**Hand-over after the visit: floor robot for nursery and infant classes**

The customer makes plastic classroom toys. It wants a dome-shaped wheeled robot that teaches children from four years to put commands in order, without a screen. A child passes command cards over its head, and a play card runs the stored moves, turns, lights and sounds. The character has two ball-tipped antennae and a nose that lights up. Volume is 20,000 a year. It is a middle-priced product: cost matters, but schools expect years of use.

What they need:

- No wider than 130 mm and no taller than 115 mm, to fit the storage trays; 350 g at most.
- Reads standard cards, 85.6 x 54 mm, ISO 14443 A, 13.56 MHz.
- One forward card is a 100 mm run, within 3 mm. It turns on the spot, and does at least 0.15 m/s with 100 g of toy bricks on its head.
- Works on tables, and on play mats with edges up to 1.5 mm high.
- Notices an obstacle ahead and hears a clap.
- Two hours' use at an average draw of 1.5 W. It recharges overnight from a USB-C cable.
- Survives a child leaning on its head with 100 N, a 70 N pull on an antenna, and a charging plug forced in with 50 N.
- Toy-safety rules apply. The battery may only be reached with a tool. A school caretaker must be able to change it without losing small parts.
- Dry indoor use, with hair and carpet fluff about.

Limits at the factory: its toolroom builds and maintains its own moulds, but none with more than two moving side parts. The assembly line has hand screwdrivers and small presses. Soldering is done in a separate board room, so nobody on the line should have to solder a wire.

---

**1. What the classroom does to it**

At the brief's limits the robot and its bricks weigh 0.45 kg, or 4.4 N. If a mat resists with a tenth of that, each wheel needs 0.22 N x 0.021 m = 0.005 N m. Driving is easy. The hard cases are a child's 100 N on the head, the 70 N antenna pull and the 50 N plug.

**2. Two driven wheels on the middle line, a ball at each end**

- Front wheels steered as on a car can't turn it on the spot.
- Two driven wheels with one ball caster can, but a hand on the head behind the axle would tip the robot over.
- So there are two 42 x 19 mm wheels, 86.6 mm apart, and a ball 44.5 mm ahead of and behind the axle.

Four fixed heights would lift a wheel at a mat's edge. The balls therefore stand 0.8 mm above the tyres' plane, and rise 0.25 mm more to their seats. With one ball on a step, the tyres keep the floor up to 2 x 1.05 = 2.1 mm. The price is that the body rocks about 1.4 degrees either way.

On the diagonals, a push on the head more than about 44.5 x 43.3 / 62.1 = 31 mm from the middle falls outside these four supports, and the cap's edge is 41.3 mm out. So the base has a curved skid round each end, 57.7 mm from the middle and 3.3 mm above the tyres' plane.

- Tipping: the robot leans onto a skid by at most (3.3 - 1.05) / (57.7 - 44.5) = 0.17, or 10 degrees. The cap's edge, 78 mm above the skid, moves 78 x 0.17 = 13 mm further out, to 55 mm, and is still inside it. Beside the wheels, the tyres' outer edges hold at 50.8 mm.
- Between skid and wheel: about 67 degrees from straight ahead, the robot rests on a tyre's outer edge and a skid. The line between them passes 47.6 mm from the middle, and the cap's edge moves out to 41.3 + 80 x 0.093 = 48.7 mm. Only the robot's own 3 N, which draw the load 1.3 mm inward, hold it, by 0.2 mm. That is no margin. Before release, the skids' feet must slope down from 3.3 mm in the middle to 2.65 mm at their ends. That keeps 1.9 mm above the floor with the nose down, and puts the line at 49 mm and the cap's edge at 47.5 mm. The model below doesn't have this slope yet.
- Mat edges: with the nose down, a skid is 3.3 - 1.05 x 57.7 / 44.5 = 1.9 mm above the floor, and clears 1.5 mm.

**3. Small gearmotors, end to end**

Right-angle toy gearmotors, about 70 mm long, would run through the battery's place. Two 12 x 10 mm gearmotors, 24 mm long, lie on the wheel axis instead.

- Speed: 90 rpm x 132 mm = 0.2 m/s under load.
- Torque: 0.025 N m rated, against the 0.005 needed. The bridge limits current to 0.22 A, which gives 0.05 N m. The tyres slip at 2.2 N x 0.021 m = 0.046 N m if friction is 1, so a blocked robot only just spins its wheels.
- Heat: a motor held still has 6 V / 0.36 A = 17 ohm, and takes 0.8 W at the limit. How hot it gets isn't shown, so the firmware must cut the drive when the counts stop.
- Distance: a six-pole magnet and two Hall latches give 12 counts a motor turn. Through 100:1 that is 1,200 a wheel turn, or 0.11 mm a count.

There is no slip clutch, so a child who presses the robot down and pushes it may strip the gears. Their limit must be asked of the maker, and a clutch added if it is too low. A suppressor holds the motor supply down when a child pushes the robot along.

**4. Keeping a child's weight off a 3 mm shaft**

100 N at the cap's edge, 41.3 mm out, puts 100 x 84.6 / 86.6 = 98 N on one wheel. The wheel's middle is 10.6 mm outside the gearbox's bush. The shaft alone would see 98 x 10.6 / 2.65 mm³ = 390 MPa even if it were fully round, and it has a flat.

So each hub ends in a 6.5 mm stub under a saddle of two ribs in the shell, 0.35 mm clear. The gearbox sits under a rubber pad and can rise 0.4 mm, so the stub meets the saddle first. If it rises level, that is by less than 0.05 mm, so the gap must be worked out with the mouldings' tolerances before release. The saddle then takes about half: 98 x 11 / 22.4 = 48 N. In normal driving nothing rubs.

Above the balls, seats in the base take the load. The acetal cups only keep the balls in.

**5. Antennae that give way**

In stiff ABS, 70 N sideways on a tip, 6.9 mm above the 4.5 mm neck, makes 70 x 6.9 / 8.9 mm³ = 54 MPa. That is more than ABS bears, and the 7.3 mm solid tips would sink in moulding. Separate plug-in antennae could be pulled out and swallowed.

The antennae are therefore one with a 1 mm TPU skin moulded over the ABS cap. Under each, a 4.5 mm shank runs through the cap into a 10 mm button. A straight pull makes 70 / 15.9 mm² = 4.4 MPa in neck or shank, against about 30 MPa that this TPU bears.

**6. A flat cell that opens from below**

Two hours at 1.5 W is 3.0 Wh. Three AA cells side by side need 43 mm, and only about 30 mm is free between the motor beds and the rear caster. A protected lithium-polymer pouch of 10 x 20 x 52 mm holds 3.7 V x 1.0 Ah = 3.7 Wh and fits behind the motors.

Foam holds it on the door side and at both ends. The door has two tongues and one M2.5 screw. The screw's 1.8 mm waist sits in a 2.05 mm hole that its thread can't fall through, and it takes a brass insert, since caretakers will undo it repeatedly.

**7. Card coil high, metal low**

The 60 x 40 mm reader board hangs 10.5 mm under the crown and about 50 mm above the cell's foil. A card that rides over the antenna tips is 23 mm from the board.

**8. Boards and leads that plug from above**

The main board lies flat at z 45 mm, over motors and cell. The encoder boards stand up through slots in it, so the motor leads are short arches. Every lead comes crimped with keyed plugs, and none crosses a moving joint. The lamp's four wires use a five-way plug, so it can't be swapped with a sensor's. The speaker's and microphone's two-way plugs can still be swapped with each other, and one of them must become another kind. The reader's lead has slack for lifting the cap. The robot's half of the cell's connector draws out below the base, where fingers can reach it.

**9. Making it at 20,000 a year**

This volume pays for moulds, and no tool has more than two slides.

- Shell: ABS, 2.2 mm wall, one slide for the grille, one for the rear opening.
- Base, cap and cell door: ABS, straight pull. The base's tall posts are cored from below.
- Hubs: ABS, two slides for the tyre's bed. Cap skin: TPU, two slides meeting in the plane of the antennae.
- Motor clamps, speaker baffle and rear panel: ABS. Baffle and panel stand in slots and are trapped by the shell, so they need no screws.
- Caster cups: acetal, which slides on steel without grease.
- Tyres: natural rubber, compression moulded 0.6 mm small so that they grip between the hub's flanges.
- Pads: die-cut foam, and nitrile at the greased gearbox.
- Boards: FR4, soldered in the board room.
- Bought: gearmotors, magnet discs, balls, cell, speaker, microphone, lamps, sensors, switch, sockets and leads. Fourteen 2.9 mm and ten 2.2 mm thread-forming screws cover everything but the door.

**10. Assembly**

1. In the board room, solder the boards, and the encoder boards to the motors.
2. Press on magnet discs. Stretch tyres over hubs and press the hubs on the shafts.
3. Press the insert into the base. Drop the balls into their cups and screw the cups on.
4. Lay in the drives, screw the clamps down, slide in the sensor boards.
5. Lower the main board over the encoder boards and screw it down.
6. Slide in baffle and rear panel. Plug the leads.
7. Screw the lamp board into the shell, lower the shell, drive four screws down its wells.
8. Screw the reader under the cap. Plug lamp and reader through the top opening, and close the cap with two screws.
9. Plug in the cell, hook the door in and drive its screw.

For service, the cell is behind one screw, the reader under the cap's two, and each ball behind its cup's two. For the rest, the cap comes off first, so that lamp and reader can be unplugged, and then the shell with its four.

**11. Check against the brief**

- Width and height: met, under 118 mm over the sensors and 103.3 mm over the antennae.
- Mass: the budget is 270 g, but the pieces add up to nearer 300 g. Met on that estimate; to be weighed.
- Speed: met, 0.2 m/s at rated load.
- 100 mm within 3 mm: counting is fine enough, if the firmware reckons with the stretched tyre's 42.4 mm; with 42 mm each run is 1 mm too long. Gear play and slip on mats are to be tested.
- Turning on the spot: met.
- Bricks: the drive carries 100 g. The crown is domed, without studs or a flat, so whether bricks stay on is to be tested; if not, the cap needs a flat.
- Mat edges: the tyres keep contact to 2.1 mm. Climbing the edge is to be tested.
- Cards, obstacles, clap: to be tested. Card range over the antenna tips is the doubtful one; if it falls short, the coil must grow or the antennae come down.
- Two hours: met on paper with a new cell, 3.7 / 1.5 = 2.5 h. Aged to 80%, it gives 1.97 h and must be changed. Overnight charge: met, about 4 h at 0.26 A plus the tail.
- 100 N lean: to be tested, shaft and saddle first. By the sums in section 2, the skids hold the robot up for a push straight down out to the cap's edge, but between skid and wheel without any margin, so their feet must be sloped before release; a slanting push and the skids' strength are to be tested too.
- 70 N pull: met at neck and shank for a straight pull, by the stress above; a pull to the side and the bond are to be tested.
- 50 N plug: to be tested. The rear panel has stiffeners for it.
- Battery behind a tool, no small part comes loose: met. Other toy-safety rules: to be tested.
- Fluff: the clamps cover the gears, but nothing is sealed, and the ball cups will need cleaning. How often, and whether hair winds round the shafts, stays open until a run on carpet shows it.
- Two side parts a mould, no wire soldered on the line: met.
- Years of use: not shown. The motors' life must be had from their maker, and the wear of the ABS seats that the balls rub on measured.
- Price: not costed.

design.py (build123d, millimetres) builds the pieces and their assembly, and ends with product, the parts list, where each made piece names the folder of its shop programs. Its other words: bodies: what moves as one, the first standing still; joins: how the copies of a body hold; joints: a tree, each at 0 in the pose drawn; holds_by: the pair that keeps a setting, or hand, or load; stops: copies that meet at the end of a range; couples: gears, screws, belts and cables; rolls: how it runs on the floor; cables: drawn only; order: each copy with the way it comes from, and how far; show: about six seconds of the product at work; slack: loose by nature, but captive; along: threaded on before the wire is fixed; carries: the load of its use; yearly: how many are made in a year; spec: the ratings, loads, sizes and flows of such a product; turn: leaves its place by turning; drives: what moves each axis; tools: tool points with their payload; unit: two parts of one bought reducer or screw. Part 1 of 2:

FILE: design.py
"""Dome-shaped floor robot that children program with RFID cards: two driven wheels and two ball casters. +X is forward."""

import functools
import math
from collections import namedtuple

from build123d import *


# Moulding
WALL = 2.2
RIB, FIN = 1.2, 1  # at the tip; the thinner for tall ribs
SKIN_DRAFT = 1  # the outer wall leans in by this
RIB_DRAFT = 0.6
SHUT_OFF = 3  # the lean of faces along which a mould's halves close on each other
PLAY, SLOT_PLAY, WIDE_PLAY = 0.1, 0.15, 0.35  # a side: in a seat, for a plate in a slot, and where large mouldings nest, which widens the cap's seam
LEAD_IN = 0.4
ROOT_R = 0.6  # in the corners at the roots of ribs and bosses

# Thread-forming screws: thread, head, head height, pilot hole, clearance hole, boss
BIG, BIG_HEAD, BIG_HEAD_H, BIG_PILOT, BIG_CLEAR, BIG_BOSS = 2.9, 5.5, 2.4, 2.3, 3.2, 6.5
SMALL, SMALL_HEAD, SMALL_HEAD_H, SMALL_PILOT, SMALL_CLEAR, SMALL_BOSS = 2.2, 4.2, 1.8, 1.75, 2.4, 4.8
LONG_L, BIG_L, SMALL_L = 13, 9.5, 6.5
TIP_ROOM = 0.7  # under the tip in a blind hole

# Skin
SKIRT_R, SKIRT_Z = 58.4, 16.5
SHOULDER_R = 27.5
CROWN_R, CROWN_Z = 97, 90.5
CAP_R = 41.3
LEDGE_Z, OPENING_R = 79, 38.5  # the rebate that the cap lies in
LUG_W, LUG_H = 9, 9
RELIEF_W, RELIEF_H = 10, 0.6  # the ledge is sunk at both ends, clear of the gate marks under the cap and its skin
SCREW_OFF = 35.7  # wells at this x and y, cap screws at this y
WELL_D = 8
WELL_WALL, WELL_FLOOR_Z, WELL_SEAT_Z, WELL_PILOT = 1.6, 51, 49, 1.5
CAP_SEAT_D, CAP_SEAT_Z = 7, 82.1
TIP_D, TIP_Y, TIP_Z = 7.3, 20.4, 99.6
NECK_D, NECK_R, ANTENNA_LEAN, ANTENNA_L, ANTENNA_BLEND = 4.5, 14, 25, 13, 3
SKIN, CAP_WALL = 1, 2  # the solid tips are too thick for ABS, so the antennae are one with a TPU skin, moulded over the cap and down into its seam
KEY_Y, KEY_D, BUTTON_D, BUTTON_T = 15.5, 4.5, 10, 1.5  # under each antenna the skin runs through the cap into a button
NOSE_X, NOSE_R, NOSE_Z, NOSE_TROUGH_W, NOSE_TROUGH_R = 55.2, 12.2, 60, 25.2, 9.5
GRILLE_D, GRILLE_PITCH, GRILLE_TOP_Z = 1.7, 2.67, 45.8
GRILLE_ROWS = (8, 7, 8, 7, 8, 7, 8, 7, 8, 7, 6, 3)
WINDOW, WINDOW_ANGLE = 9, 21.7
PORT_W, PORT_Z0, PORT_Z1 = 15.5, 18, 52  # the rear opening
ARCH_WALL, ARCH_R, ARCH_ANGLE, ARCH_Z, ARCH_RUN = 1.2, 16, 19.5, 31, 6  # the wall is thinned beside the tyres' shoulders

# Base
BASE_Z, STRIP_W = 13.5, 64.5
FLOOR_Z, WING_Z, TRAY_R, TRAY_W = 16, 18.5, 54.4, 60.5
WHEEL_SLOT_L = 44.6
POST_CORE, GUSSET_L, GUSSET_H = 4, 7.5, 13
GUIDE_Z = 25  # top of the slotted posts that take the boards and panels
SKID_Z, SKID_END, SKID_ROOT_R = 3.3, 30, 53.4  # the skids clear a mat's edge, end short of the wheels, and are rooted outside the corner posts' cores

# Wheels
AXLE_Z, TRACK = 21, 86.6
TYRE_D, TYRE_W, TYRE_BEVEL = 42, 19, 2
HUB_D, RIM_WALL, DISH_EDGE, DISH_MIDDLE = 31.4, 1.8, 2.5, 4
FLANGE_H, FLANGE_W, TYRE_STRETCH = 1, 3, 0.6
HUB_BOSS, HUB_CORE, HUB_RIBS, FLAT_GRIP = 6.5, 3.5, 6, 0.03
STUB_Y, SADDLE_Y, SADDLE_PITCH = 55.5, 54, 3.4  # each hub ends in a stub, under a saddle of two ribs in the shell
CRUSH, CRUSH_R, CRUSH_L, CRUSH_ANGLES = 0.15, 0.3, 4, (200, 270, 340)  # three ribs in the hub's bore, which the shaft flattens by CRUSH

# Drives: N20 gearmotor, 12 x 10, with a 3 mm D-shaft
MOTOR_W, MOTOR_H, CAN_L, GEARBOX_L, GEARBOX_Y, GEAR_RATIO = 12, 10, 15, 9, 32, 100
SHAFT_D, SHAFT_FLAT, SHAFT_L, BUSH_D, BUSH_L = 3, 2.5, 10, 4, 0.7
ROTOR_SHAFT_D, ROTOR_TAIL, TAIL_BOSS_D, MOTOR_TAB_X, MOTOR_TAB_HOLE = 1, 5, 3, 4.6, 1.3
DISC_D, DISC_T, DISC_GAP = 9, 2, 2.8
BED_Y0, CLAMP_Y0, CLAMP_SCREW_X, CLAMP_SCREW_Y, CLAMP_WALL, CLAMP_EAR_D, CLAMP_EAR_T, CLAMP_LIP = 10, 16.5, 10, 29.5, 1.4, 6.5, 2, 1.1
MOTOR_PAD_W, MOTOR_PAD_T, MOTOR_PAD_FITTED = 4, 1.5, 1.2
MOTOR_GIVE = 0.4  # under a child's weight the gearmotor can rise so far on its pad, and the hub's stub meets the shell first

# Casters
CASTER_X, CASTER_SCREW_Y = 44.5, 9
BALL_D = 11.5
BALL_LIFT, BALL_FLOAT = 0.8, 0.25  # the balls stand above the tyres' plane and rise to their seats, so that the tyres still grip with one ball on a 2 mm mat
BALL_Z = BALL_LIFT + BALL_D / 2
CUP_D, CUP_H, CUP_EDGE_R, CUP_EAR_T, CUP_EAR_D, CUP_SLOT, CUP_SCALLOP_D = 16, 10.5, 2.3, 2, 6, 2.4, 5.8
CUP_BORE, SEAT_Z, SEAT_CORE, SEAT_CORE_Z, CASTER_BOSS_Z = 11.8, 11, 8, 14.7, 22

# Cell, in a bay that opens underneath
CELL_W, CELL_L, CELL_T, CELL_X = 20, 52, 10, -23.5
PAD_W, PAD_L, PAD_T, PAD_FITTED = 16, 46, 4, 2.7
BUFFER_W, BUFFER_H, BUFFER_T, BUFFER_FITTED, BUFFER_NOTCH_W, BUFFER_WEB = 19, 9, 2, 1.5, 7, 3.3
COVER_W, COVER_T = 11, 1
BAY_W, BAY_L, BAY_WALL, CHASE_W = 20.6, 58, 1.4, 8  # the length includes the chase for the cell's lead
BAY_R = BAY_WALL / 2  # in its inside corners, and one wall more outside
LOFT_W, LOFT_Z, HATCH_Y = 11, 40.6, 17  # over the cell lie its connector and the slack of the lead that leaves by the hatch
SILL_Y, SILL_Z = 24, 39  # the hatch is open at its end, so that the lead's plug passes under the main board
CELL_Y, CELL_Z = (CELL_L - BAY_L) / 2 + BUFFER_FITTED, FLOOR_Z + PAD_FITTED
POCKET_Y = (-BAY_L / 2, CELL_Y + CELL_L / 2 + BUFFER_FITTED)
LINK_W, LINK_H, LINK_WALL, LINK_SOCKET_L, LINK_PLUG_L, LINK_DEPTH, LINK_CATCH, LINK_Y = 10, 7, 1, 17, 7, 8, 0.6, -6  # JST SM, three ways, about the socket's mouth
DOOR_RIM, DOOR_LAP, DOOR_PLAY, DOOR_SWING, DOOR_LEAD = 1.6, 1.2, 0.25, 13, 0.6
DOOR_SCREW_X, DOOR_EAR_D, DOOR_SEAT_Z, DOOR_BOSS_Z = -9.5, 8.6, 15.8, 26
CAPTIVE, CAPTIVE_L, CAPTIVE_THREAD_L, CAPTIVE_WAIST, CAPTIVE_HEAD, CAPTIVE_HEAD_H, CAPTIVE_LIP = 2.5, 10, 4, 1.8, 5, 2.1, 2.05  # the door's waisted screw, and the hole that keeps it
INSERT_D, INSERT_L = 3.5, 4
TONGUE_W, TONGUE_L, TONGUE_Y = 6, 2.2, 13.5

# Speaker baffle and rear panel: plates that stand in slots at either end
PANEL_X, PANEL_T, PANEL_W, PANEL_SHOULDER_Z, PANEL_LAP = 51, 1.6, 26, 44, 1.1
TOOTH_W, TOOTH_H, TOOTH_LEAD, STIFFENER_Y, STIFFENER_H = 4, 5, 1.2, 10.3, 3
CHAMBER_W, CHAMBER_Z0, CHAMBER_Z1, CHAMBER_R = 21, 18.9, 49.7, 4
SPEAKER_D, SPEAKER_Z, SOUND_HOLE_D, RING_T, COLLAR_H = 20, 30.5, 14, 1, 2.5
SPEAKER_FRAME_T, SPEAKER_PAD_UP = 2, 7.5
MIC_D, MIC_Z = 6.8, 46
MIC_FLANGE_T, MIC_PIN_L, MIC_GRIP = 1, 1.5, 0.4
USB_W, USB_T, USB_H, USB_Z = 8.94, 3.26, 7.5, 29  # shell of a USB-C receptacle
SWITCH_L, SWITCH_W, SWITCH_H, SWITCH_Z, SWITCH_TRAVEL, SWITCH_LEG_X, KNOB, KNOB_H = 8.6, 4.4, 4.7, 43, 2, 4.1, 2, 5
LIGHT_D, LIGHT_L, LIGHT_SPACER, LIGHT_PITCH, LIGHT_Z = 3, 5.2, 2.5, 2.54, 36  # the charge light

# Lamp and obstacle sensors
LAMP_D, LAMP_X, LAMP_TOP_Z = 10, 49.2, 66.5
LAMP_L, LAMP_FLANGE_D, LAMP_PIN_PITCH = 13, 11, 2.16
SENSOR, SENSOR_FACE_R, SENSOR_Z, FILTER = 7, 58.9, 21, 5
SENSOR_PINS = [(x, y) for x in (-2, 2) for y in (1.3, -1.3)]

# Boards, each in its own plane
THICK, THIN, BOARD_CORNER = 1.6, 1, 2
MAIN_L, MAIN_W, MAIN_X, MAIN_Z = 79, 60, -1.5, 45
MAIN_HOLES = [(MAIN_X + x, y) for x in (-36, 36) for y in (-22, 22)]
MAIN_SLOT_L, MAIN_SLOT_W, MAIN_SLOT_Y = 16.2, 7, 9.9  # each encoder board stands up through a slot, which steadies it
DRIVER_NOTCH, LEAD_NOTCH_W, LEAD_NOTCH_Y = 4.6, 9, 25.8
READER_L, READER_W, READER_Z = 60, 40, 80
READER_HOLES = [(-15.5, 0), (19.5, 0)]
READER_REST_W = 24
LAMP_BOARD_L, LAMP_BOARD_W, LAMP_BOARD_X = 18.4, 22.6, -5.4
LAMP_BOARD_Z = LAMP_TOP_Z - LAMP_L - THIN
LAMP_HOLES = [(-1, -8.5), (-1, 8.5)]
REAR_BOARD_W, REAR_BOARD_Z0, REAR_BOARD_Z1 = 22, 24, 57.5
REAR_BOARD_X = PANEL_X + PANEL_T - USB_H - THICK
REAR_HOLES = [(-7.5, 36 - USB_Z), (7.5, 36 - USB_Z)]
SENSOR_BOARD_W, SENSOR_BOARD_R, SENSOR_BOARD_Z1 = 11.4, 52.6, 39.5
ENCODER_W, ENCODER_DOWN, ENCODER_UP = 15, 4.5, 27.5

# Leads: 26 AWG, on JST PH plugs of 2.0 pitch. What each wire carries, from pin 1 on
PITCH, WIRE_D, PIN_HOLE, SOCKET_H, PLUG_TOP, PLUG_GRIP = 2, 1, 0.8, 6, 8, 0.04
LEADS = {
    "motor": ("M1", "GND", "A", "B", "+3V3", "M2"),
    "sensor": ("+3V3", "EMIT", "OUT", "GND"),
    "lamp": ("RED", "VSYS", "GREEN", "BLUE", None),  # the fifth way is empty, and keeps this plug and the sensors' out of each other's sockets
    "speaker": ("SPK+", "SPK-"),
    "microphone": ("MIC", "GND"),
    "cell": ("CELL+", "GND", "NTC"),
    "rear": ("CHARGING", "D-", "D+", "VBUS", "ON", "GND", "FULL"),
    "reader": ("CS", "SCK", "MOSI", "MISO", "IRQ", "GND", "RST", "+3V3"),
}
# Sockets on the main board: lead, x, y, turn
SOCKETS = {
    "left motor": ("motor", 0, 3.35, 0),
    "right motor": ("motor", 0, -3.35, 180),
    "left sensor": ("sensor", 25.5, 23, 90),
    "right sensor": ("sensor", 25.5, -23, 90),
    "lamp": ("lamp", 30, 0, 90),
    "speaker": ("speaker", 33, -15, 90),
    "microphone": ("microphone", 33, 15, 90),
    "cell": ("cell", CELL_X, 20.5, 0),
    "rear": ("rear", -32.5, 0, -90),
    "reader": ("reader", -22, 0, -90),
}
# Sockets at the leads' far ends, on the small boards: x, y, turn. On the upright boards they lie on the back, mouth upward
FAR_SOCKETS = {"motor": (0, 21, 0), "sensor": (0, 9.5, 0), "rear": (0, 22, 0), "lamp": (-12, 0, 90), "reader": (-22, 0, 90)}
SIDE_ENTRY = ("motor", "sensor", "rear")

SIDES, ENDS, WINDOWS, DIAGONALS = (1, -1), (0, 180), (WINDOW_ANGLE, -WINDOW_ANGLE), (45, 135, 225, 315)
MIDDLE = [(0, 0)]
CORNERS = [(x * SCREW_OFF, y * SCREW_OFF) for x in SIDES for y in SIDES]
CAP_HOLES = [(0, s * SCREW_OFF) for s in SIDES]
KEYS = [(0, s * KEY_Y) for s in SIDES]
DOOR_HOLE = [(DOOR_SCREW_X, 0)]
CLAMP_HOLES = [(a * CLAMP_SCREW_X, b * CLAMP_SCREW_Y) for b in SIDES for a in SIDES]
CASTERS = [(s * CASTER_X, 0) for s in SIDES]
CASTER_HOLES = [(a * CASTER_X, b * CASTER_SCREW_Y) for a in SIDES for b in SIDES]
ON = (Align.CENTER, Align.CENTER, Align.MIN)
UNDER = (Align.CENTER, Align.CENTER, Align.MAX)
CUT = Mode.SUBTRACT


def lean(height, draft=RIB_DRAFT):
    return abs(height) * math.tan(math.radians(draft))


def post(places, root, tip, d, mode=Mode.ADD, draft=RIB_DRAFT):
    """Drafted bosses or cored holes along Z, d across at their tip."""
    radii = (d / 2 + lean(tip - root, draft), d / 2)
    with Locations(*[(x, y, (root + tip) / 2) for x, y in places]):
        Cone(*(radii if tip > root else radii[::-1]), abs(tip - root), mode=mode)


def rib(xs, ys, root, tip, turns=(0,), mode=Mode.ADD, mirrored=False, draft=RIB_DRAFT):
    """Drafted ribs or slots along Z that span xs and ys at their tip, at each of the turns about Z; mirrored: at -ys too."""
    a, b, more = abs(xs[1] - xs[0]), abs(ys[1] - ys[0]), lean(tip - root, draft)
    with Locations(*[Rot(0, 0, turn) * Pos(sum(xs) / 2, s * sum(ys) / 2, (root + tip) / 2) for turn in turns for s in SIDES[: 1 + mirrored]]):
        Wedge(a + 2 * more, abs(tip - root), b + 2 * more, more, more, more + a, more + b, rotation=(90 if tip > root else -90, 0, 0), mode=mode)


def rounded_box(xs, ys, root, tip, r, flat_tip=False):
    """A drafted box along Z that spans xs and ys at its tip, rounded at its upright edges and round the tip."""
    with BuildPart() as box:
        rib(xs, ys, root, tip)
        foot, uprights, top = box.edges().group_by(Axis.Z)
        fillet(uprights if flat_tip else uprights + top, r)
    return box.part


def pilot(places, mouth, end, d, mode=CUT):
    """Cored screw holes along Z, d across halfway down, with a lead-in at the mouth."""
    taper = lean(end - mouth) / 2
    with Locations(*[Location((x, y, mouth), (0 if end > mouth else 180, 0, 0)) for x, y in places]):
        Cone(d / 2 + taper, d / 2 - taper, abs(end - mouth), align=ON, mode=mode)
        Cone(d / 2 + LEAD_IN, d / 2 - LEAD_IN, 2 * LEAD_IN, align=ON, mode=mode)


def round_roots(z=None):
    """Rounds the corners that the last feature made with the piece, or with the face at height z that it stands on."""
    fillet(edges(Select.NEW) if z is None else edges(Select.LAST).filter_by_position(Axis.Z, *about(z, PLAY)), ROOT_R)


def about(middle, size):
    return middle - size / 2, middle + size / 2


def row(ways, pitch=PITCH):
    return [(k - (ways - 1) / 2) * pitch for k in range(ways)]


def pins(lead, x, y, turn):
    """Where a lead's pins lie on a board."""
    return [(x + s * math.cos(math.radians(turn)), y + s * math.sin(math.radians(turn))) for s in row(len(LEADS[lead]))]


def upright(r, z, turn=0):
    """The place of a plate that stands at radius r and faces outward; its Y is up."""
    return Rot(0, 0, turn) * Plane((r, 0, z), x_dir=(0, 1, 0), z_dir=(1, 0, 0)).location


# ---------------------------------------------------------------- skin


@functools.cache
def dome(inset=0):
    """The body's outline turned about Z, or the surface so far inside it."""
    with BuildPart() as body:
        with BuildSketch(Plane.XZ) as outline:
            Polygon((0, SKIRT_Z), (SKIRT_R - inset, SKIRT_Z), (SKIRT_R - inset - lean(CROWN_R, SKIN_DRAFT), SKIRT_Z + CROWN_R), (0, SKIRT_Z + CROWN_R), align=None)
            with Locations((0, CROWN_Z - CROWN_R)):
                Circle(CROWN_R - inset, mode=Mode.INTERSECT)
            fillet(outline.vertices().sort_by(Axis.X)[-2], SHOULDER_R - inset)
        revolve(axis=Axis.Z)
    return body.part


def nose(grow=0):
    """The lamp's recess: an upright round wall over a trough."""
    with BuildPart() as recess:
        with BuildSketch(Plane.YZ) as trough:
            with Locations((0, NOSE_Z - grow)):
                Rectangle(NOSE_TROUGH_W + 2 * grow, CROWN_Z - NOSE_Z, align=(Align.CENTER, Align.MIN))
            fillet(trough.vertices().group_by(Axis.Y)[0], NOSE_TROUGH_R + grow)
        extrude(amount=2 * SKIRT_R)
        post([(NOSE_X, 0)], LEDGE_Z + 2 * WALL, NOSE_Z - 2 * WALL, 2 * (NOSE_R + grow), Mode.INTERSECT, SKIN_DRAFT)
    return recess.part


def port_outline(grow=0):
    """The rear opening, round below, with its Y up from the floor."""
    with BuildSketch() as outline:
        with Locations((0, PORT_Z0 + PORT_W / 2)):
            Circle(PORT_W / 2 + grow)
            Rectangle(PORT_W + 2 * grow, PORT_Z1 - PORT_Z0 - PORT_W / 2 + grow, align=(Align.CENTER, Align.MIN))
        fillet(outline.vertices().group_by(Axis.Y)[-1], 1 + grow)
    return outline.sketch


@functools.cache
def shell_outside():
    """The shell as a solid, with all that is formed from outside."""
    with BuildPart() as body:
        add(dome())
        post(MIDDLE, CROWN_Z + 1, LEDGE_Z, 2 * (CAP_R + WIDE_PLAY), CUT, SKIN_DRAFT)
        with BuildSketch(Plane.XY.offset(LEDGE_Z)):
            Circle(CAP_R + WIDE_PLAY)
            Rectangle(2 * SKIRT_R, RELIEF_W, mode=Mode.INTERSECT)
        extrude(amount=-RELIEF_H, mode=CUT)
        with BuildSketch(Plane.XY.offset(LEDGE_Z)) as opening:
            Circle(OPENING_R)
            with Locations(*[(0, s * OPENING_R) for s in SIDES]):
                SlotCenterToCenter(2 * (OPENING_R - SCREW_OFF), LUG_W, rotation=90, mode=CUT)
            fillet(opening.vertices().filter_by(lambda v: math.hypot(v.X, v.Y) > OPENING_R - PLAY and abs(v.X) < LUG_W), 1.5)
        extrude(amount=-WALL - 1, mode=CUT)
        pilot(CAP_HOLES, LEDGE_Z, LEDGE_Z - LUG_H - 1, BIG_PILOT)
        post(CORNERS, LEDGE_Z + WALL, WELL_FLOOR_Z, WELL_D - 2 * lean(LEDGE_Z - WELL_FLOOR_Z), CUT)
        with Locations(*[(x, y, WELL_FLOOR_Z) for x, y in CORNERS]):
            Cylinder(BIG_CLEAR / 2, WELL_FLOOR_Z - WELL_SEAT_Z + 1, align=UNDER, mode=CUT)
        add(nose(), mode=CUT)
        with Locations((LAMP_X, 0, NOSE_Z)):
            Cylinder(LAMP_D / 2 + 2 * PLAY, 2 * WALL + 1, mode=CUT)
        with BuildSketch(Plane.YZ.offset(SKIRT_R + 1)):
            for k, holes in enumerate(GRILLE_ROWS):
                with Locations((0, GRILLE_TOP_Z - k * GRILLE_PITCH * math.cos(math.radians(30)))), GridLocations(GRILLE_PITCH, 0, holes, 1):
                    Circle(GRILLE_D / 2)
        extrude(amount=TRAY_R - SKIRT_R - 1, mode=CUT)
        extrude(upright(TRAY_R, 0, 180) * port_outline(), amount=SKIRT_R + 1 - TRAY_R, mode=CUT)
    return body.part


def panel_keeps():
    """Ribs over a panel's shoulders, each with a tooth that comes down behind it"""
    tip, roof, back = PANEL_SHOULDER_Z - TOOTH_H, PANEL_SHOULDER_Z + WIDE_PLAY, PANEL_X - 2 * PLAY
    with BuildPart() as keeps:
        rib((PANEL_X - TOOTH_W, SKIRT_R), about(PANEL_W / 2 - 0.4, FIN), LEDGE_Z, tip, mirrored=True)
        with BuildSketch(Plane.XZ):
            Polygon((back - TOOTH_LEAD, tip), (2 * SKIRT_R, tip), (2 * SKIRT_R, roof), (back, roof), (back - lean(TOOTH_H / 2), roof - TOOTH_H / 2), align=None)
        extrude(amount=PANEL_W, both=True, mode=CUT)
    return keeps.part


def saddles():
    """Two ribs down the wall that end just over each hub's stub. When a child leans on the robot, they carry the wheel's outer end"""
    with BuildPart() as ribs:
        rib((SADDLE_Y, SKIRT_R), about(SADDLE_PITCH / 2, RIB), LEDGE_Z, AXLE_Z + HUB_BOSS / 3, (90, -90), mirrored=True)
        with BuildSketch(Plane.XZ), Locations((0, AXLE_Z)):
            Circle(HUB_BOSS / 2 + WIDE_PLAY)
        extrude(amount=2 * SKIRT_R, both=True, mode=CUT)
    return ribs.part


@functools.cache
def shell_room():
    """The room inside the shell, less its bosses and ribs"""
    top = LEDGE_Z + 1
    with BuildPart() as room:
        add(dome(WALL))
        split(bisect_by=Plane.XY.offset(LEDGE_Z - WALL), keep=Keep.BOTTOM)
        post(MIDDLE, SKIRT_Z, SKIRT_Z + LEAD_IN, 2 * (SKIRT_R - WALL - PLAY), draft=45)
        reach, r = SKIRT_R - ARCH_WALL - ARCH_R, ARCH_R - lean(ARCH_Z - SKIRT_Z, SKIN_DRAFT)
        arches = [(a * reach * math.sin(math.radians(ARCH_ANGLE)), b * reach * math.cos(math.radians(ARCH_ANGLE))) for a in SIDES for b in SIDES]
        post(arches, SKIRT_Z, ARCH_Z, 2 * r, draft=SKIN_DRAFT)
        with Locations(*[(x, y, ARCH_Z) for x, y in arches]):
            Cone(r, r - WALL, ARCH_RUN, align=ON)
        rib((TRAY_R, SKIRT_R + 2), about(0, WINDOW), SKIRT_Z, SKIRT_Z + WINDOW, WINDOWS)
        add(nose(WALL), mode=CUT)
        round_roots()
        # wells, tied to the wall, each with a socket for the base's post
        post(CORNERS, top, WELL_SEAT_Z - WELL_PILOT, WELL_D + 2 * WELL_WALL - 2 * lean(top - WELL_FLOOR_Z), CUT)
        rib((math.hypot(*CORNERS[0]), SKIRT_R), about(0, WELL_D - 1), top, WELL_SEAT_Z - WELL_PILOT, DIAGONALS, CUT)
        post(CORNERS, WELL_SEAT_Z - WELL_PILOT, WELL_SEAT_Z, BIG_BOSS + 2 * PLAY, draft=15)
        # bosses for the cap and the lamp board
        post(CAP_HOLES, top, LEDGE_Z - LUG_H, BIG_BOSS, CUT)
        round_roots()
        lamp_bosses = [(LAMP_X + x, y) for x, y in LAMP_HOLES]
        post(lamp_bosses, NOSE_Z + NOSE_TROUGH_R / 2, LAMP_BOARD_Z + THIN, SMALL_BOSS, CUT)
        round_roots()
        pilot(lamp_bosses, LAMP_BOARD_Z + THIN, LAMP_BOARD_Z + SMALL_L + TIP_ROOM, SMALL_PILOT, Mode.ADD)
        # ribs that keep the sensor boards and the two panels down in their slots
        rib((SENSOR_BOARD_R - 1, SKIRT_R), about(0, FIN), top, SENSOR_BOARD_Z1 + WIDE_PLAY, WINDOWS, CUT)
        round_roots()
        with PolarLocations(0, 2):
            add(panel_keeps(), mode=CUT)
        add(saddles(), mode=CUT)
    return room.part


def make_shell():
    with BuildPart() as shell:
        add(shell_outside())
        add(shell_room(), mode=CUT)
    return shell.part


def stalk():
    """A ball tip on a waisted neck, hanging down from the ball's centre."""
    tip, waist = TIP_D / 2, NECK_D / 2 + NECK_R
    drop = math.sqrt((tip + NECK_R) ** 2 - waist**2)
    meet = (waist * tip / (tip + NECK_R), -drop * tip / (tip + NECK_R))
    foot = (waist - math.sqrt(NECK_R**2 - (ANTENNA_L - drop) ** 2), -ANTENNA_L)
    with BuildPart() as body:
        with BuildSketch(Plane.XZ):
            with BuildLine():
                ThreePointArc((0, tip), (tip, 0), meet)
                ThreePointArc(meet, (NECK_D / 2, -drop), foot)
                Polyline(foot, (0, -ANTENNA_L), (0, tip))
            make_face()
        revolve(axis=Axis.Z)
    return body.part


def screw_seats():
    """Sinks the cap's two screws."""
    with Locations(*[(x, y, CAP_SEAT_Z) for x, y in CAP_HOLES]):
        Cylinder(CAP_SEAT_D / 2, 2 * BIG_HEAD_H, align=ON, mode=CUT)


@functools.cache
def cap_outside():
    """The cap as a solid, under its skin. The screws' seats stand up through the skin."""
    with BuildPart() as body:
        add(dome(SKIN))
        with Locations((0, 0, LEDGE_Z)):
            Cylinder(CAP_R - SKIN, CROWN_Z, align=ON, mode=Mode.INTERSECT)
        with Locations(*[(x, y, LEDGE_Z) for x, y in CAP_HOLES]):
            Cylinder(CAP_SEAT_D / 2, CAP_SEAT_Z - LEDGE_Z, align=ON)
        screw_seats()
    return body.part


def cap_holes():
    """For the two screws, and for the skin's keys."""
    with BuildPart() as holes:
        with Locations(*[(x, y, LEDGE_Z) for x, y in CAP_HOLES]):
            Cylinder(BIG_CLEAR / 2 + PLAY, CAP_SEAT_Z - LEDGE_Z, align=ON)
        with Locations(*[(x, y, READER_Z) for x, y in KEYS]):
            Cylinder(KEY_D / 2, CROWN_Z - READER_Z, align=ON)
    return holes.part


def reader_rests():
    """A boss with a cross rib for each of the reader's screws"""
    with BuildPart() as rests:
        post(READER_HOLES, CROWN_Z, READER_Z, SMALL_BOSS)
        for x, y in READER_HOLES:
            rib(about(x, RIB), about(y, READER_REST_W), CROWN_Z, READER_Z)
    return rests.part


@functools.cache
def cap_room():
    """The room under the cap, less its screw seats and the reader's bosses"""
    with BuildPart() as room:
        add(dome(SKIN + CAP_WALL))
        post(MIDDLE, LEDGE_Z, CROWN_Z, 2 * (OPENING_R - CAP_WALL), Mode.INTERSECT, SKIN_DRAFT)
        post(CAP_HOLES, CROWN_Z, LEDGE_Z, CAP_SEAT_D + 2 * RIB, CUT)
        fillet(room.faces().filter_by(GeomType.CONE, reverse=True).sort_by(Axis.Z)[-1].outer_wire().edges(), ROOT_R)
        add(reader_rests(), mode=CUT)
        round_roots()
        pilot(READER_HOLES, READER_Z, READER_Z + SMALL_L - THICK + TIP_ROOM, SMALL_PILOT, Mode.ADD)
    return room.part


def make_cap():
    with BuildPart() as cap:
        add(cap_outside())
        add([cap_room(), cap_holes()], mode=CUT)
    return cap.part


@functools.cache
def skin_outside():
    """The crown as a solid, with the two antennae blended in."""
    with BuildPart() as body:
        add(dome())
        with Locations((0, 0, LEDGE_Z)):
            Cylinder(CAP_R, CROWN_Z, align=ON, mode=Mode.INTERSECT)
        with Locations(*[Location((0, s * TIP_Y, TIP_Z), (-s * ANTENNA_LEAN, 0, 0)) for s in SIDES]):
            add(stalk())
        fillet(body.edges().filter_by(GeomType.BSPLINE), ANTENNA_BLEND)
        screw_seats()
    return body.part


def skin_keys():
    """A shank through the cap under each antenna, and a button inside"""
    with BuildPart() as keys:
        post(KEYS, CROWN_Z, LEDGE_Z, BUTTON_D)
        add(dome(SKIN + CAP_WALL), mode=Mode.INTERSECT)
        with Locations(*[(x, y, READER_Z) for x, y in KEYS]):
            Cylinder(KEY_D / 2, CROWN_Z - READER_Z, align=ON)
        add(dome(SKIN + CAP_WALL + BUTTON_T), mode=CUT)
    return keys.part


def make_cap_skin():
    """TPU of 95 Shore A, which bonds to the cap's ABS. The antennae bend aside under a knock, and their necks bear 500 N."""
    with BuildPart() as skin:
        add(skin_outside())
        add(cap_outside(), mode=CUT)
        add(skin_keys())
    return skin.part


# ---------------------------------------------------------------- base

# Screw posts: places, underside, foot, top, depth of the screw's hole
POSTS = [(CORNERS, SKIRT_Z, WING_Z, WELL_SEAT_Z, LONG_L - 1), (MAIN_HOLES, BASE_Z, FLOOR_Z, MAIN_Z, BIG_L - 0.5)]
BED_X = MOTOR_W / 2 + PLAY
CRADLE_Y = GEARBOX_Y - GEARBOX_L - PLAY
CLAMP_Y1, CLAMP_H = GEARBOX_Y + PLAY + CLAMP_LIP, MOTOR_H / 2 + MOTOR_PAD_FITTED + CLAMP_WALL
CLAMP_END = Plane((0, CLAMP_Y0, 0), z_dir=(0, 1, -lean(1, SHUT_OFF)))  # the clamp's open end


def gusset():
    with BuildPart() as web:
        with BuildSketch(Plane.XZ):
            Polygon((0, 0), (GUSSET_L, 0), (GUSSET_L, 1), (0, GUSSET_H), align=None)
        extrude(amount=RIB, both=True)
        rib((0, GUSSET_L - 1), about(0, RIB), 0, GUSSET_H, mode=Mode.INTERSECT)
    return web.part


def can_outline():
    """The motor's can as the cradles hold it."""
    with BuildSketch() as outline:
        Circle(BED_X)
        Rectangle(2 * MOTOR_W, MOTOR_H, mode=Mode.INTERSECT)
    return outline.sketch


def skids():
    """A curved skid round each end. A push on the head's edge tips the robot onto it, and no further, though towards the wheels it only just holds"""
    outer, foot = SKIRT_R - 2 * PLAY, lean(SKIRT_Z - SKID_Z)
    inner = outer - WALL
    with BuildPart() as rails:
        with BuildSketch(Plane.XZ):
            Polygon(
                (SKID_ROOT_R, SKIRT_Z), (outer, SKIRT_Z), (outer - foot, SKID_Z + LEAD_IN), (outer - foot - LEAD_IN, SKID_Z),
                (inner + foot, SKID_Z), (inner, SKIRT_Z - WALL), (SKID_ROOT_R + lean(WALL), SKIRT_Z - WALL),
                align=None,
            )
        revolve(axis=Axis.Z)
        rib(about(0, 2 * SKID_END), about(0, 3 * SKIRT_R), SKID_Z - 1, SKIRT_Z + 1, mode=CUT)
    return rails.part


def deck():
    """The strip that shows under the skirt, and the deck that locates inside it."""
    with BuildPart() as plate:
        post(MIDDLE, SKIRT_Z, BASE_Z, 2 * (SKIRT_R - lean(SKIRT_Z - BASE_Z)))
        rib(about(0, 3 * SKIRT_R), about(0, STRIP_W), SKIRT_Z, BASE_Z, mode=Mode.INTERSECT)
        post(MIDDLE, SKIRT_Z, WING_Z, 2 * (SKIRT_R - WALL - WIDE_PLAY - PLAY), draft=2)
        add(skids())
        with BuildSketch(Plane.XY.offset(FLOOR_Z)) as tray:
            Circle(TRAY_R)
            Rectangle(2 * SKIRT_R, TRAY_W, mode=Mode.INTERSECT)
            fillet(tray.vertices(), 3)
        extrude(amount=WING_Z - FLOOR_Z, mode=CUT)
        with BuildSketch(Plane.XY.offset(SKIRT_Z)):
            for s in SIDES:
                with Locations((0, s * (STRIP_W / 2 + lean(SKIRT_Z - BASE_Z) + TYRE_W))):
                    Rectangle(WHEEL_SLOT_L, 2 * TYRE_W)
                with Locations((s * SKIRT_R, 0)):
                    Rectangle(2 * (SKIRT_R - PANEL_X), PANEL_W + 2 * (PLAY + RIB))
                with PolarLocations(SKIRT_R, 1, s * WINDOW_ANGLE):
                    Rectangle(2 * (SKIRT_R - SENSOR_BOARD_R), SENSOR_BOARD_W + 4 * RIB)
        extrude(amount=WING_Z - SKIRT_Z, mode=CUT)
    return plate.part


def motor_beds():
    """Two cheeks for each motor, a cradle that bears on the back of its gearbox, and bosses for its clamp"""
    with BuildPart() as beds:
        rib(about(0, 2 * (BED_X + CLAMP_WALL)), (BED_Y0, TRAY_W / 2 + 1), FLOOR_Z, AXLE_Z, ENDS)
        rib(about(0, 2 * CLAMP_SCREW_X), about(CLAMP_SCREW_Y, 3), FLOOR_Z, AXLE_Z, ENDS)
        post(CLAMP_HOLES, FLOOR_Z, AXLE_Z, SMALL_BOSS)
        rib(about(0, 2 * BED_X), (BED_Y0 - 1, CRADLE_Y - CLAMP_WALL), AXLE_Z, FLOOR_Z, ENDS, CUT)
        extrude(Plane.XZ * Pos(0, AXLE_Z) * can_outline(), amount=GEARBOX_Y, both=True, mode=CUT)
    return beds.part


def door_ear(grow=0):
    """The outline of the ear that the door's screw goes through."""
    with BuildSketch() as outline:
        SlotCenterPoint(((CELL_X + DOOR_SCREW_X) / 2, 0), (DOOR_SCREW_X, 0), DOOR_EAR_D + 2 * grow)
    return outline.sketch


def bay_rooms(grow=0):
    """The cell's pocket, the loft over it and the chase at their end, or the walls so far round them."""
    (y0, y1), root = POCKET_Y, FLOOR_Z if grow else BASE_Z
    rooms = [(BAY_W, y0, y1, CELL_Z + CELL_T), (LOFT_W, y0 + 1, y1 - 1, LOFT_Z), (CHASE_W, 0, BAY_L / 2 - lean(LOFT_Z - BASE_Z), LOFT_Z)]
    return [rounded_box(about(CELL_X, w + 2 * grow), (start - grow, end + grow), root, roof + grow, BAY_R + grow) for w, start, end, roof in rooms]


def bay_notches():
    """Open the bay's walls for the right motor clamp's ear, the door's tongues and the cell lead's plug"""
    (x0, x1), top = about(CELL_X, BAY_W), CELL_Z + CELL_T + BAY_WALL
    with BuildPart() as notches:
        rib((x1 - WIDE_PLAY, 0), (-BAY_L, CLAMP_EAR_D / 2 + WIDE_PLAY - CLAMP_SCREW_Y), top, AXLE_Z - 2 * PLAY, draft=SHUT_OFF)
        rib((x0 - WALL, x0), about(TONGUE_Y, TONGUE_W + 1), top, FLOOR_Z, mirrored=True, draft=SHUT_OFF)
        rib((x0, x1), (SILL_Y, BAY_L), LOFT_Z + BAY_WALL, SILL_Z, draft=SHUT_OFF)
    return notches.part


def cell_bay():
    """A box that takes the cell's ends and sides over their whole height, notched for a motor clamp and the door's tongues, with a hooded boss for its screw"""
    pocket, loft, chase = bay_rooms(BAY_WALL)
    length = BAY_L + 2 * (DOOR_LAP + RIB)
    with BuildPart() as bay:
        rib(about(CELL_X, BAY_W + 4 * WALL), about(0, length + 1), FLOOR_Z, FLOOR_Z - 1)  # the floor round it
        add(pocket)
        round_roots(FLOOR_Z)
        for box in (loft, chase):
            add(box)
            round_roots()
        rib(about(CELL_X, BAY_W + 2 * BAY_WALL), about(0, length), FLOOR_Z, WING_Z)
        add(bay_notches(), mode=CUT)
        extrude(Pos(0, 0, FLOOR_Z) * door_ear(DOOR_PLAY + BAY_WALL), amount=DOOR_RIM + BAY_WALL, taper=SKIN_DRAFT)
        post(DOOR_HOLE, FLOOR_Z, DOOR_BOSS_Z, 2 * INSERT_D)
    return bay.part


def bay_room():
    """The room in the bay, with the hatch in its roof, the door's rebate, and lead-ins for the cell, the door and its screw"""
    width, length = BAY_W + 2 * lean(CELL_Z + CELL_T - FLOOR_Z), BAY_L + 2 * DOOR_LAP
    with BuildPart() as room:
        add(bay_rooms())
        for w, end in ((LOFT_W, POCKET_Y[1] - 1), (CHASE_W, BAY_L / 2 - lean(LOFT_Z - BASE_Z))):
            add(rounded_box(about(CELL_X, w - 2 * lean(BAY_WALL)), (HATCH_Y, end - lean(BAY_WALL)), BASE_Z, LOFT_Z + BAY_WALL, BAY_R, flat_tip=True))
        rib(about(CELL_X, width), about(0, length), BASE_Z, FLOOR_Z)
        extrude(Pos(0, 0, BASE_Z) * door_ear(DOOR_PLAY), amount=FLOOR_Z + DOOR_RIM - BASE_Z, taper=SKIN_DRAFT)
        post(DOOR_HOLE, FLOOR_Z + DOOR_RIM, DOOR_BOSS_Z - INSERT_L, CAPTIVE + 3 * PLAY, draft=8)
        with BuildSketch(Plane.YZ.offset(CELL_X)):
            with Locations((sum(POCKET_Y) / 2, FLOOR_Z)):
                Trapezoid(POCKET_Y[1] - POCKET_Y[0] + 2 * DOOR_LEAD, 2 * DOOR_LEAD, 60, align=(Align.CENTER, Align.MIN))
        extrude(amount=BAY_W / 2, both=True)
        with BuildSketch(Plane.XY.offset(BASE_Z)), Locations((CELL_X, 0)):
            Rectangle(width + 2 * DOOR_LEAD, length + 2 * DOOR_LEAD)
        extrude(amount=2 * DOOR_LEAD, taper=45)
        extrude(Pos(0, 0, BASE_Z) * door_ear(DOOR_PLAY + DOOR_LEAD), amount=2 * DOOR_LEAD, taper=45)
    return room.part


def guides():
    """Slotted posts for the two panels and the sensor boards"""
    panel_x, sensor_r = PANEL_X + PANEL_T / 2, SENSOR_BOARD_R + THIN / 2
    with BuildPart() as posts:
        rib(about(panel_x, PANEL_T + 2 * (SLOT_PLAY + RIB)), (PANEL_W / 2 - PANEL_LAP + PLAY, PANEL_W / 2 + SLOT_PLAY + 2 * RIB), FLOOR_Z, GUIDE_Z, ENDS, mirrored=True)
        rib(about(sensor_r, THIN + 2 * (SLOT_PLAY + RIB)), (WINDOW / 2 + PLAY, SENSOR_BOARD_W / 2 + SLOT_PLAY + RIB), FLOOR_Z, GUIDE_Z, WINDOWS, mirrored=True)
        rib(about(panel_x, PANEL_T + 2 * SLOT_PLAY), about(0, PANEL_W + 2 * SLOT_PLAY), GUIDE_Z, FLOOR_Z, ENDS, CUT)
        rib(about(sensor_r, THIN + 2 * SLOT_PLAY), about(0, SENSOR_BOARD_W + 2 * SLOT_PLAY), GUIDE_Z, FLOOR_Z, WINDOWS, CUT)
        add(Pos(0, 0, FLOOR_Z - SKIRT_Z) * dome(WALL + WIDE_PLAY), mode=Mode.INTERSECT)
    return posts.part


def make_base():
    with BuildPart() as base:
        add(deck())
        # ball seats, which also centre the cups, and the cups' screw bosses
        post(CASTERS, BASE_Z, SEAT_Z, CUP_BORE + 2 * (lean(SEAT_Z - BALL_Z, SHUT_OFF) - PLAY), draft=SHUT_OFF)
        with Locations(*[(x, y, BALL_Z + BALL_FLOAT - PLAY / 2) for x, y in CASTERS]):
            Sphere(BALL_D / 2 + PLAY / 2, mode=CUT)
        post(CASTERS, FLOOR_Z, SEAT_CORE_Z, SEAT_CORE, CUT, 5)
        post(CASTER_HOLES, FLOOR_Z, CASTER_BOSS_Z, BIG_BOSS - 0.5)
        round_roots(FLOOR_Z)
        pilot(CASTER_HOLES, BASE_Z, CASTER_BOSS_Z, BIG_PILOT)
        # gusseted posts for the shell and the main board, cored from below
        for places, underside, foot, top, depth in POSTS:
            post(places, foot, top, BIG_BOSS)
            round_roots(foot)
        with Locations(*[Location((x, y, WING_Z), 90 + math.copysign(90, x)) for x, y in CORNERS], *[Location((x, y, FLOOR_Z), turn) for x, y in MAIN_HOLES for turn in (90, -90)]):
            add(gusset())
        round_roots()
        add([motor_beds(), cell_bay(), guides()])
        for places, underside, foot, top, depth in POSTS:
            pilot(places, top, top - depth, BIG_PILOT)
            post(places, underside, top - depth - CLAMP_WALL, POST_CORE, CUT)
        add(bay_room(), mode=CUT)
        # the brass insert goes in from above, so that the door's screw draws it against a shoulder
        with Locations((DOOR_SCREW_X, 0, DOOR_BOSS_Z)):
            Cylinder(INSERT_D / 2, INSERT_L, align=UNDER, mode=CUT)
            Cone(INSERT_D / 2 - LEAD_IN, INSERT_D / 2 + LEAD_IN, 2 * LEAD_IN, align=UNDER, mode=CUT)
        rib(about(0, 2 * BED_X), (CRADLE_Y, GEARBOX_Y + 2), AXLE_Z, FLOOR_Z, ENDS, CUT)
        pilot(CLAMP_HOLES, AXLE_Z, AXLE_Z + CLAMP_EAR_T - SMALL_L - TIP_ROOM, SMALL_PILOT)
    return base.part


def make_motor_clamp():
    """A saddle over gearbox and can, about the motor's axis, along Y. Its feet seat on the bed, and a rubber pad under its roof presses the gearbox down"""
    with BuildPart() as clamp:
        rib(about(0, 2 * (BED_X + CLAMP_WALL)), (CLAMP_Y0, CLAMP_Y1), 0, CLAMP_H)
        fillet(clamp.edges().filter_by(Axis.Y).group_by(Axis.Z)[-1], CLAMP_WALL + 0.5)
        split(bisect_by=CLAMP_END)
        with BuildSketch():
            with Locations((0, CLAMP_SCREW_Y)):
                SlotCenterToCenter(2 * CLAMP_SCREW_X, CLAMP_EAR_D)
        extrude(amount=CLAMP_EAR_T + SMALL_HEAD_H, taper=RIB_DRAFT)
        rib(about(0, 2 * BED_X), (CRADLE_Y, GEARBOX_Y + PLAY), 0, CLAMP_H - CLAMP_WALL, mode=CUT)
        rib(about(0, 2 * BED_X), (CLAMP_Y0 - 1, CRADLE_Y - CLAMP_WALL), 0, CLAMP_H - CLAMP_WALL, mode=CUT)
        extrude(Plane.XZ * Pos(0, MOTOR_GIVE) * can_outline(), amount=-CRADLE_Y - 1, mode=CUT)
        extrude(Plane.XZ * can_outline(), amount=-CRADLE_Y - 1, mode=CUT)
        with BuildSketch(Plane.XZ.offset(-GEARBOX_Y)):
            Circle(BUSH_D / 2 + MOTOR_GIVE)
        extrude(amount=-2 * CLAMP_LIP, mode=CUT)
        # the screws' heads are sunk, since the cell lies beside one of them
        with Locations(*[(s * CLAMP_SCREW_X, CLAMP_SCREW_Y, CLAMP_EAR_T + SMALL_HEAD_H) for s in SIDES]):
            CounterBoreHole(SMALL_CLEAR / 2, SMALL_HEAD / 2 + SLOT_PLAY, SMALL_HEAD_H)
    return clamp.part


def make_motor_pad():
    """It lies along the middle of the gearbox's plates, clear of the gears"""
    with BuildPart() as pad:
        with BuildSketch():
            RectangleRounded(MOTOR_PAD_W, GEARBOX_L, 0.5)
        extrude(amount=MOTOR_PAD_T)
    return pad.part


def make_cell_door():
    """In its place. Two tongues hook over the floor, and one sunk screw draws it shut. The screw's waist stays in the ear when it is undone"""
    w, length, middle = BAY_W - DOOR_PLAY, POCKET_Y[1] - POCKET_Y[0] - 2 * DOOR_PLAY, sum(POCKET_Y) / 2
    with BuildPart() as door:
        with BuildSketch(Plane.XY.offset(FLOOR_Z)):
            with Locations((CELL_X, 0)):
                Rectangle(w, BAY_L + 2 * (DOOR_LAP - DOOR_PLAY))
            add(door_ear())
        extrude(amount=BASE_Z - FLOOR_Z, taper=DOOR_SWING)
        with BuildSketch(Plane.XY.offset(FLOOR_Z)):
            with Locations((CELL_X, middle)):
                Rectangle(w, length)
            with Locations(*[(CELL_X - w / 2, s * TONGUE_Y) for s in SIDES]):
                Rectangle(2 * TONGUE_L, TONGUE_W)
            add(door_ear())
        extrude(amount=DOOR_RIM, taper=SKIN_DRAFT)
        chamfer(door.faces().sort_by(Axis.Z)[-1].edges(), DOOR_LEAD)
        rib(about(CELL_X, w - 2 * BAY_WALL), about(middle, length - 2 * BAY_WALL), FLOOR_Z + DOOR_RIM, FLOOR_Z, mode=CUT)
        post(DOOR_HOLE, BASE_Z, DOOR_SEAT_Z, CAPTIVE_HEAD + 4 * PLAY, CUT)
        with Locations((DOOR_SCREW_X, 0, FLOOR_Z)):
            Hole(CAPTIVE_LIP / 2)
    return door.part


def panel(inner, outer):
    """A plate that stands in the base's slots, with a rim that follows the shell's inside. Its Y is up from the base's floor"""
    down = Pos(0, -FLOOR_Z)
    with BuildPart() as plate:
        extrude(Pos(0, 0, PANEL_T) * down * outer, amount=SKIRT_R - PANEL_X - WALL, taper=SKIN_DRAFT)
        extrude(Pos(0, 0, PANEL_T) * down * inner, amount=SKIRT_R - PANEL_X - WALL, taper=-SKIN_DRAFT, mode=CUT)
        add(upright(PANEL_X, FLOOR_Z).inverse() * Rot(0, 0, 180) * dome(WALL + 2 * PLAY), mode=Mode.INTERSECT)
        with BuildSketch() as outline:
            Rectangle(PANEL_W, PANEL_SHOULDER_Z - FLOOR_Z, align=(Align.CENTER, Align.MIN))
            chamfer(outline.vertices().group_by(Axis.Y)[0], 2 * LEAD_IN)
            add(down * outer)
        extrude(amount=PANEL_T)
        fillet(plate.faces().filter_by(Plane.XY).group_by(Axis.Z)[1].sort_by(SortBy.AREA)[-1].edges(), ROOT_R)
    return plate.part


def chamber_outline(grow=0):
    with BuildSketch() as outline:
        with Locations((0, (CHAMBER_Z0 + CHAMBER_Z1) / 2)):
            RectangleRounded(CHAMBER_W + 2 * grow, CHAMBER_Z1 - CHAMBER_Z0 + 2 * grow, CHAMBER_R + grow)
    return outline.sketch


def make_baffle():
    with BuildPart() as baffle:
        add(panel(chamber_outline(), chamber_outline(RIB)))
        with BuildSketch():
            with Locations((0, SPEAKER_Z - FLOOR_Z)):
                Circle(SPEAKER_D / 2 + PLAY + RIB)
        extrude(amount=-COLLAR_H)
        round_roots(0)
        post([(0, SPEAKER_Z - FLOOR_Z)], -COLLAR_H, 0, SPEAKER_D + 2 * PLAY, CUT, 3)
        with BuildSketch():
            with Locations((0, SPEAKER_Z - FLOOR_Z)):
                Circle(SOUND_HOLE_D / 2)
            with Locations((0, MIC_Z - FLOOR_Z)):
                Circle((MIC_D - MIC_GRIP) / 2)
        extrude(amount=PANEL_T + ROOT_R, mode=CUT)
    return baffle.part


def make_rear_panel():
    seat = REAR_BOARD_X + THICK - PANEL_X
    with BuildPart() as plate:
        add(panel(port_outline(), port_outline(RIB)))
        bosses = [(x, y + USB_Z - FLOOR_Z) for x, y in REAR_HOLES]
        post(bosses, 0, seat, SMALL_BOSS)
        round_roots(0)
        for s in SIDES:  # stiffeners from the base's slots to the shell's teeth, against a plug that is forced in
            rib(about(s * STIFFENER_Y, PANEL_T), (lean(STIFFENER_H), PANEL_SHOULDER_Z - FLOOR_Z - lean(STIFFENER_H)), 0, -STIFFENER_H)
        chamfer(plate.edges().filter_by(Axis.X).filter_by_position(Axis.Z, *about(-STIFFENER_H, PLAY)).group_by(Axis.Y)[0], 2 * LEAD_IN)
        pilot(bosses, seat, seat + SMALL_L - THICK + TIP_ROOM, SMALL_PILOT)
        with BuildSketch():
            with Locations((0, USB_Z - FLOOR_Z)):
                RectangleRounded(USB_W + 4 * PLAY, USB_T + 4 * PLAY, 1.4)
            with Locations((0, SWITCH_Z - FLOOR_Z)):
                RectangleRounded(KNOB + SWITCH_TRAVEL + 1, KNOB + 1, 0.5)
            with Locations((0, LIGHT_Z - FLOOR_Z)):
                Circle(LIGHT_D / 2 + 2 * PLAY)
        extrude(amount=PANEL_T, mode=CUT)
    return plate.part


def make_speaker_ring():
    with BuildPart() as ring:
        with BuildSketch():
            Circle(SPEAKER_D / 2)
            Circle(SOUND_HOLE_D / 2, mode=CUT)
        extrude(amount=RING_T)
    return ring.part


def make_cell_pad():
    with BuildPart() as pad:
        with BuildSketch():
            RectangleRounded(PAD_W, PAD_L, BOARD_CORNER)
        extrude(amount=PAD_T)
    return pad.part


def make_cell_cover():
    """Foam between the pouch and the connector that lies on it"""
    with BuildPart() as cover:
        with BuildSketch():
            RectangleRounded(COVER_W, PAD_L, BOARD_CORNER)
        extrude(amount=COVER_T)
    return cover.part

def buffer_outline():
    """A U: the cell's lead passes through its notch."""
    half = [(BUFFER_W / 2, -BUFFER_H / 2), (BUFFER_W / 2, BUFFER_H / 2), (BUFFER_NOTCH_W / 2, BUFFER_H / 2), (BUFFER_NOTCH_W / 2, BUFFER_WEB - BUFFER_H / 2)]
    return half + [(-x, y) for x, y in half[::-1]]


def make_cell_buffer():
    """Foam on either end of the cell"""
    with BuildPart() as buffer:
        with BuildSketch() as outline:
            Polygon(*buffer_outline(), align=None)
            fillet(outline.vertices(), BOARD_CORNER / 2)
        extrude(amount=BUFFER_T)
    return buffer.part


# ---------------------------------------------------------------- wheels and casters

HUB_Y = (TRACK - TYRE_W) / 2


def tyre_seat(r):
    """The line on which the tyre sits, from the inner face outward: a bed between two flanges of radius r"""
    return [(r, 0), (r, FLANGE_W), (r - FLANGE_H, FLANGE_W + FLANGE_H), (r - FLANGE_H, TYRE_W - FLANGE_W - FLANGE_H), (r, TYRE_W - FLANGE_W), (r, TYRE_W)]


def make_hub():
    """Z runs outward from the inner face."""
    rim, boss = HUB_D / 2 - RIM_WALL, HUB_BOSS / 2
    inner = rim - FLANGE_H
    edge, middle = TYRE_W - DISH_EDGE, TYRE_W - DISH_MIDDLE
    depth, stub = GEARBOX_Y + SHAFT_L - HUB_Y, STUB_Y - HUB_Y
    with BuildPart() as hub:
        with BuildSketch(Plane.XZ) as section:
            Polygon(
                (0, 0), (boss, 0), (boss + lean(middle, SKIN_DRAFT), middle - RIM_WALL), (inner, edge - RIM_WALL), (inner + lean(edge, SKIN_DRAFT), FLANGE_W), (rim, 0),
                *tyre_seat(HUB_D / 2),
                (rim, TYRE_W), (rim - lean(DISH_EDGE, 3), edge), (boss + lean(stub - middle), middle),
                (boss, stub), (HUB_CORE / 2, stub), (HUB_CORE / 2 - lean(stub - depth), depth + RIM_WALL), (0, depth + RIM_WALL),
                align=None,
            )
            fillet(section.vertices().filter_by(lambda v: boss < v.X < rim and TYRE_W / 2 < v.Y < TYRE_W), RIM_WALL / 2)
        revolve(axis=Axis.Z)
        rib((boss - 0.5, rim - PLAY), about(0, FIN), middle - PLAY, FLANGE_W + FLANGE_H, range(0, 360, 360 // HUB_RIBS))
        round_roots()
        with BuildSketch():  # for the 3 mm D-shaft
            Circle((SHAFT_D + PLAY) / 2)
            with Locations((0, SHAFT_FLAT - SHAFT_D / 2 - FLAT_GRIP)):
                Rectangle(2 * SHAFT_D, SHAFT_D, align=(Align.CENTER, Align.MIN), mode=CUT)
        extrude(amount=depth, mode=CUT)
        # crush ribs press the shaft on the flat, and take up the moulding's scatter
        with Locations(*[Rot(0, 0, turn) * Pos(SHAFT_D / 2 - CRUSH + CRUSH_R, 0, depth - CRUSH_L) for turn in CRUSH_ANGLES]):
            Cylinder(CRUSH_R, CRUSH_L, align=ON)
            Cone(CRUSH_R - CRUSH - PLAY, CRUSH_R, 1, align=UNDER)
        Cone(SHAFT_D / 2 + LEAD_IN, SHAFT_D / 2 - 2 * LEAD_IN, 3 * LEAD_IN, align=ON, mode=CUT)
    return hub.part


def make_tyre():
    """As moulded. Stretched over the hub, its tread stands 0.2 further out than here"""
    with BuildPart() as tyre:
        with BuildSketch(Plane.XZ) as section:
            Polygon((TYRE_D / 2, 0), (TYRE_D / 2, TYRE_W), *tyre_seat((HUB_D - TYRE_STRETCH) / 2)[::-1], align=None)
            chamfer(section.vertices().group_by(Axis.X)[-1], TYRE_BEVEL)
            chamfer(section.vertices().filter_by(lambda v: v.X < HUB_D / 2 and abs(v.Y - TYRE_W / 2) > TYRE_W / 2 - PLAY), TYRE_STRETCH / 2)
        revolve(axis=Axis.Z)
    return tyre.part


def make_caster_cup():
    """Hangs down from its flange; the ball goes in from above and the lip keeps it."""
    holes = [(0, s * CASTER_SCREW_Y) for s in SIDES]
    with BuildPart() as cup:
        post(MIDDLE, 0, -CUP_H, CUP_D - lean(CUP_H))
        fillet(cup.edges().sort_by(Axis.Z)[0], CUP_EDGE_R)
        post(holes, -CUP_H, -CUP_EAR_T, CUP_SCALLOP_D, CUT)
        rib(about(0, CUP_SLOT), about(0, 2 * CASTER_SCREW_Y), -CUP_H, -CUP_EAR_T, mode=CUT)
        with BuildSketch():
            SlotCenterToCenter(2 * CASTER_SCREW_Y, CUP_EAR_D, rotation=90)
        extrude(amount=-CUP_EAR_T)
        add(cup_bore(), mode=CUT)
        with Locations(*holes):
            Hole(BIG_CLEAR / 2, CUP_EAR_T)
    return cup.part


def cup_bore():
    centre, r = BALL_Z - BASE_Z, CUP_BORE / 2
    waist = (r * math.cos(math.radians(SHUT_OFF)), centre - r * math.sin(math.radians(SHUT_OFF)))  # the taper runs into the socket here
    mouth = waist[0] + lean(waist[1] + LEAD_IN, SHUT_OFF)
    lip = math.sqrt(r**2 - (CUP_H - LEAD_IN + centre) ** 2)
    with BuildPart() as bore:
        with BuildSketch(Plane.XZ):
            with BuildLine():
                Polyline((lip, LEAD_IN - CUP_H), (lip, -CUP_H), (0, -CUP_H), (0, 0), (mouth + LEAD_IN, 0), (mouth, -LEAD_IN), waist)
                RadiusArc(waist, (lip, LEAD_IN - CUP_H), r)
            make_face()
        revolve(axis=Axis.Z)
    return bore.part


# ---------------------------------------------------------------- boards


def drill(places, d):
    with Locations(*places):
        Circle(d / 2, mode=CUT)


def far_pins(lead):
    return pins(lead, *FAR_SOCKETS[lead])


def make_main_board():
    with BuildPart() as board:
        with BuildSketch():
            with Locations((MAIN_X, 0)):
                RectangleRounded(MAIN_L, MAIN_W, BOARD_CORNER)
            with Locations(*[(0, s * MAIN_SLOT_Y) for s in SIDES]):
                RectangleRounded(MAIN_SLOT_L, MAIN_SLOT_W, BOARD_CORNER / 2, mode=CUT)
            with Locations((CELL_X, MAIN_W / 2)):  # the cell's lead rises from the bay
                RectangleRounded(LEAD_NOTCH_W, MAIN_W - 2 * LEAD_NOTCH_Y, BOARD_CORNER / 2, mode=CUT)
            with Locations(*[(x, math.copysign(MAIN_W / 2, y)) for x, y in CLAMP_HOLES]):  # a driver reaches the motor clamps' screws
                SlotCenterToCenter(MAIN_W - 2 * CLAMP_SCREW_Y, DRIVER_NOTCH, rotation=90, mode=CUT)
            drill(MAIN_HOLES, BIG_CLEAR)
            drill([p for socket in SOCKETS.values() for p in pins(*socket)], PIN_HOLE)
        extrude(amount=THICK)
    return board.part


def make_reader_board():
    with BuildPart() as board:
        with BuildSketch():
            RectangleRounded(READER_L, READER_W, BOARD_CORNER)
            drill(READER_HOLES, SMALL_CLEAR)
            drill(far_pins("reader"), PIN_HOLE)
        extrude(amount=THICK)
    return board.part


def make_lamp_board():
    """About the lamp's axis."""
    with BuildPart() as board:
        with BuildSketch():
            with Locations((LAMP_BOARD_X, 0)):
                RectangleRounded(LAMP_BOARD_L, LAMP_BOARD_W, BOARD_CORNER)
            drill(LAMP_HOLES, SMALL_CLEAR)
            drill(far_pins("lamp") + [(0, y) for y in row(4, LAMP_PIN_PITCH)], PIN_HOLE)
        extrude(amount=THIN)
    return board.part


def make_rear_board():
    """About the USB socket's middle."""
    with BuildPart() as board:
        with BuildSketch():
            with Locations((0, (REAR_BOARD_Z0 + REAR_BOARD_Z1) / 2 - USB_Z)):
                RectangleRounded(REAR_BOARD_W, REAR_BOARD_Z1 - REAR_BOARD_Z0, BOARD_CORNER)
            drill(REAR_HOLES, SMALL_CLEAR)
            drill(far_pins("rear") + [(x, SWITCH_Z - USB_Z) for x in row(3)] + [(x, LIGHT_Z - USB_Z) for x in row(3, LIGHT_PITCH)], PIN_HOLE)
            drill([(s * SWITCH_LEG_X, SWITCH_Z - USB_Z) for s in SIDES], 1.5)
        extrude(amount=THICK)
    return board.part


def make_sensor_board():
    """About the sensor's middle."""
    with BuildPart() as board:
        with BuildSketch():
            with Locations((0, (FLOOR_Z + SENSOR_BOARD_Z1) / 2 - SENSOR_Z)):
                RectangleRounded(SENSOR_BOARD_W, SENSOR_BOARD_Z1 - FLOOR_Z, BOARD_CORNER / 2)
            drill(far_pins("sensor") + SENSOR_PINS, PIN_HOLE)
        extrude(amount=THIN)
    return board.part
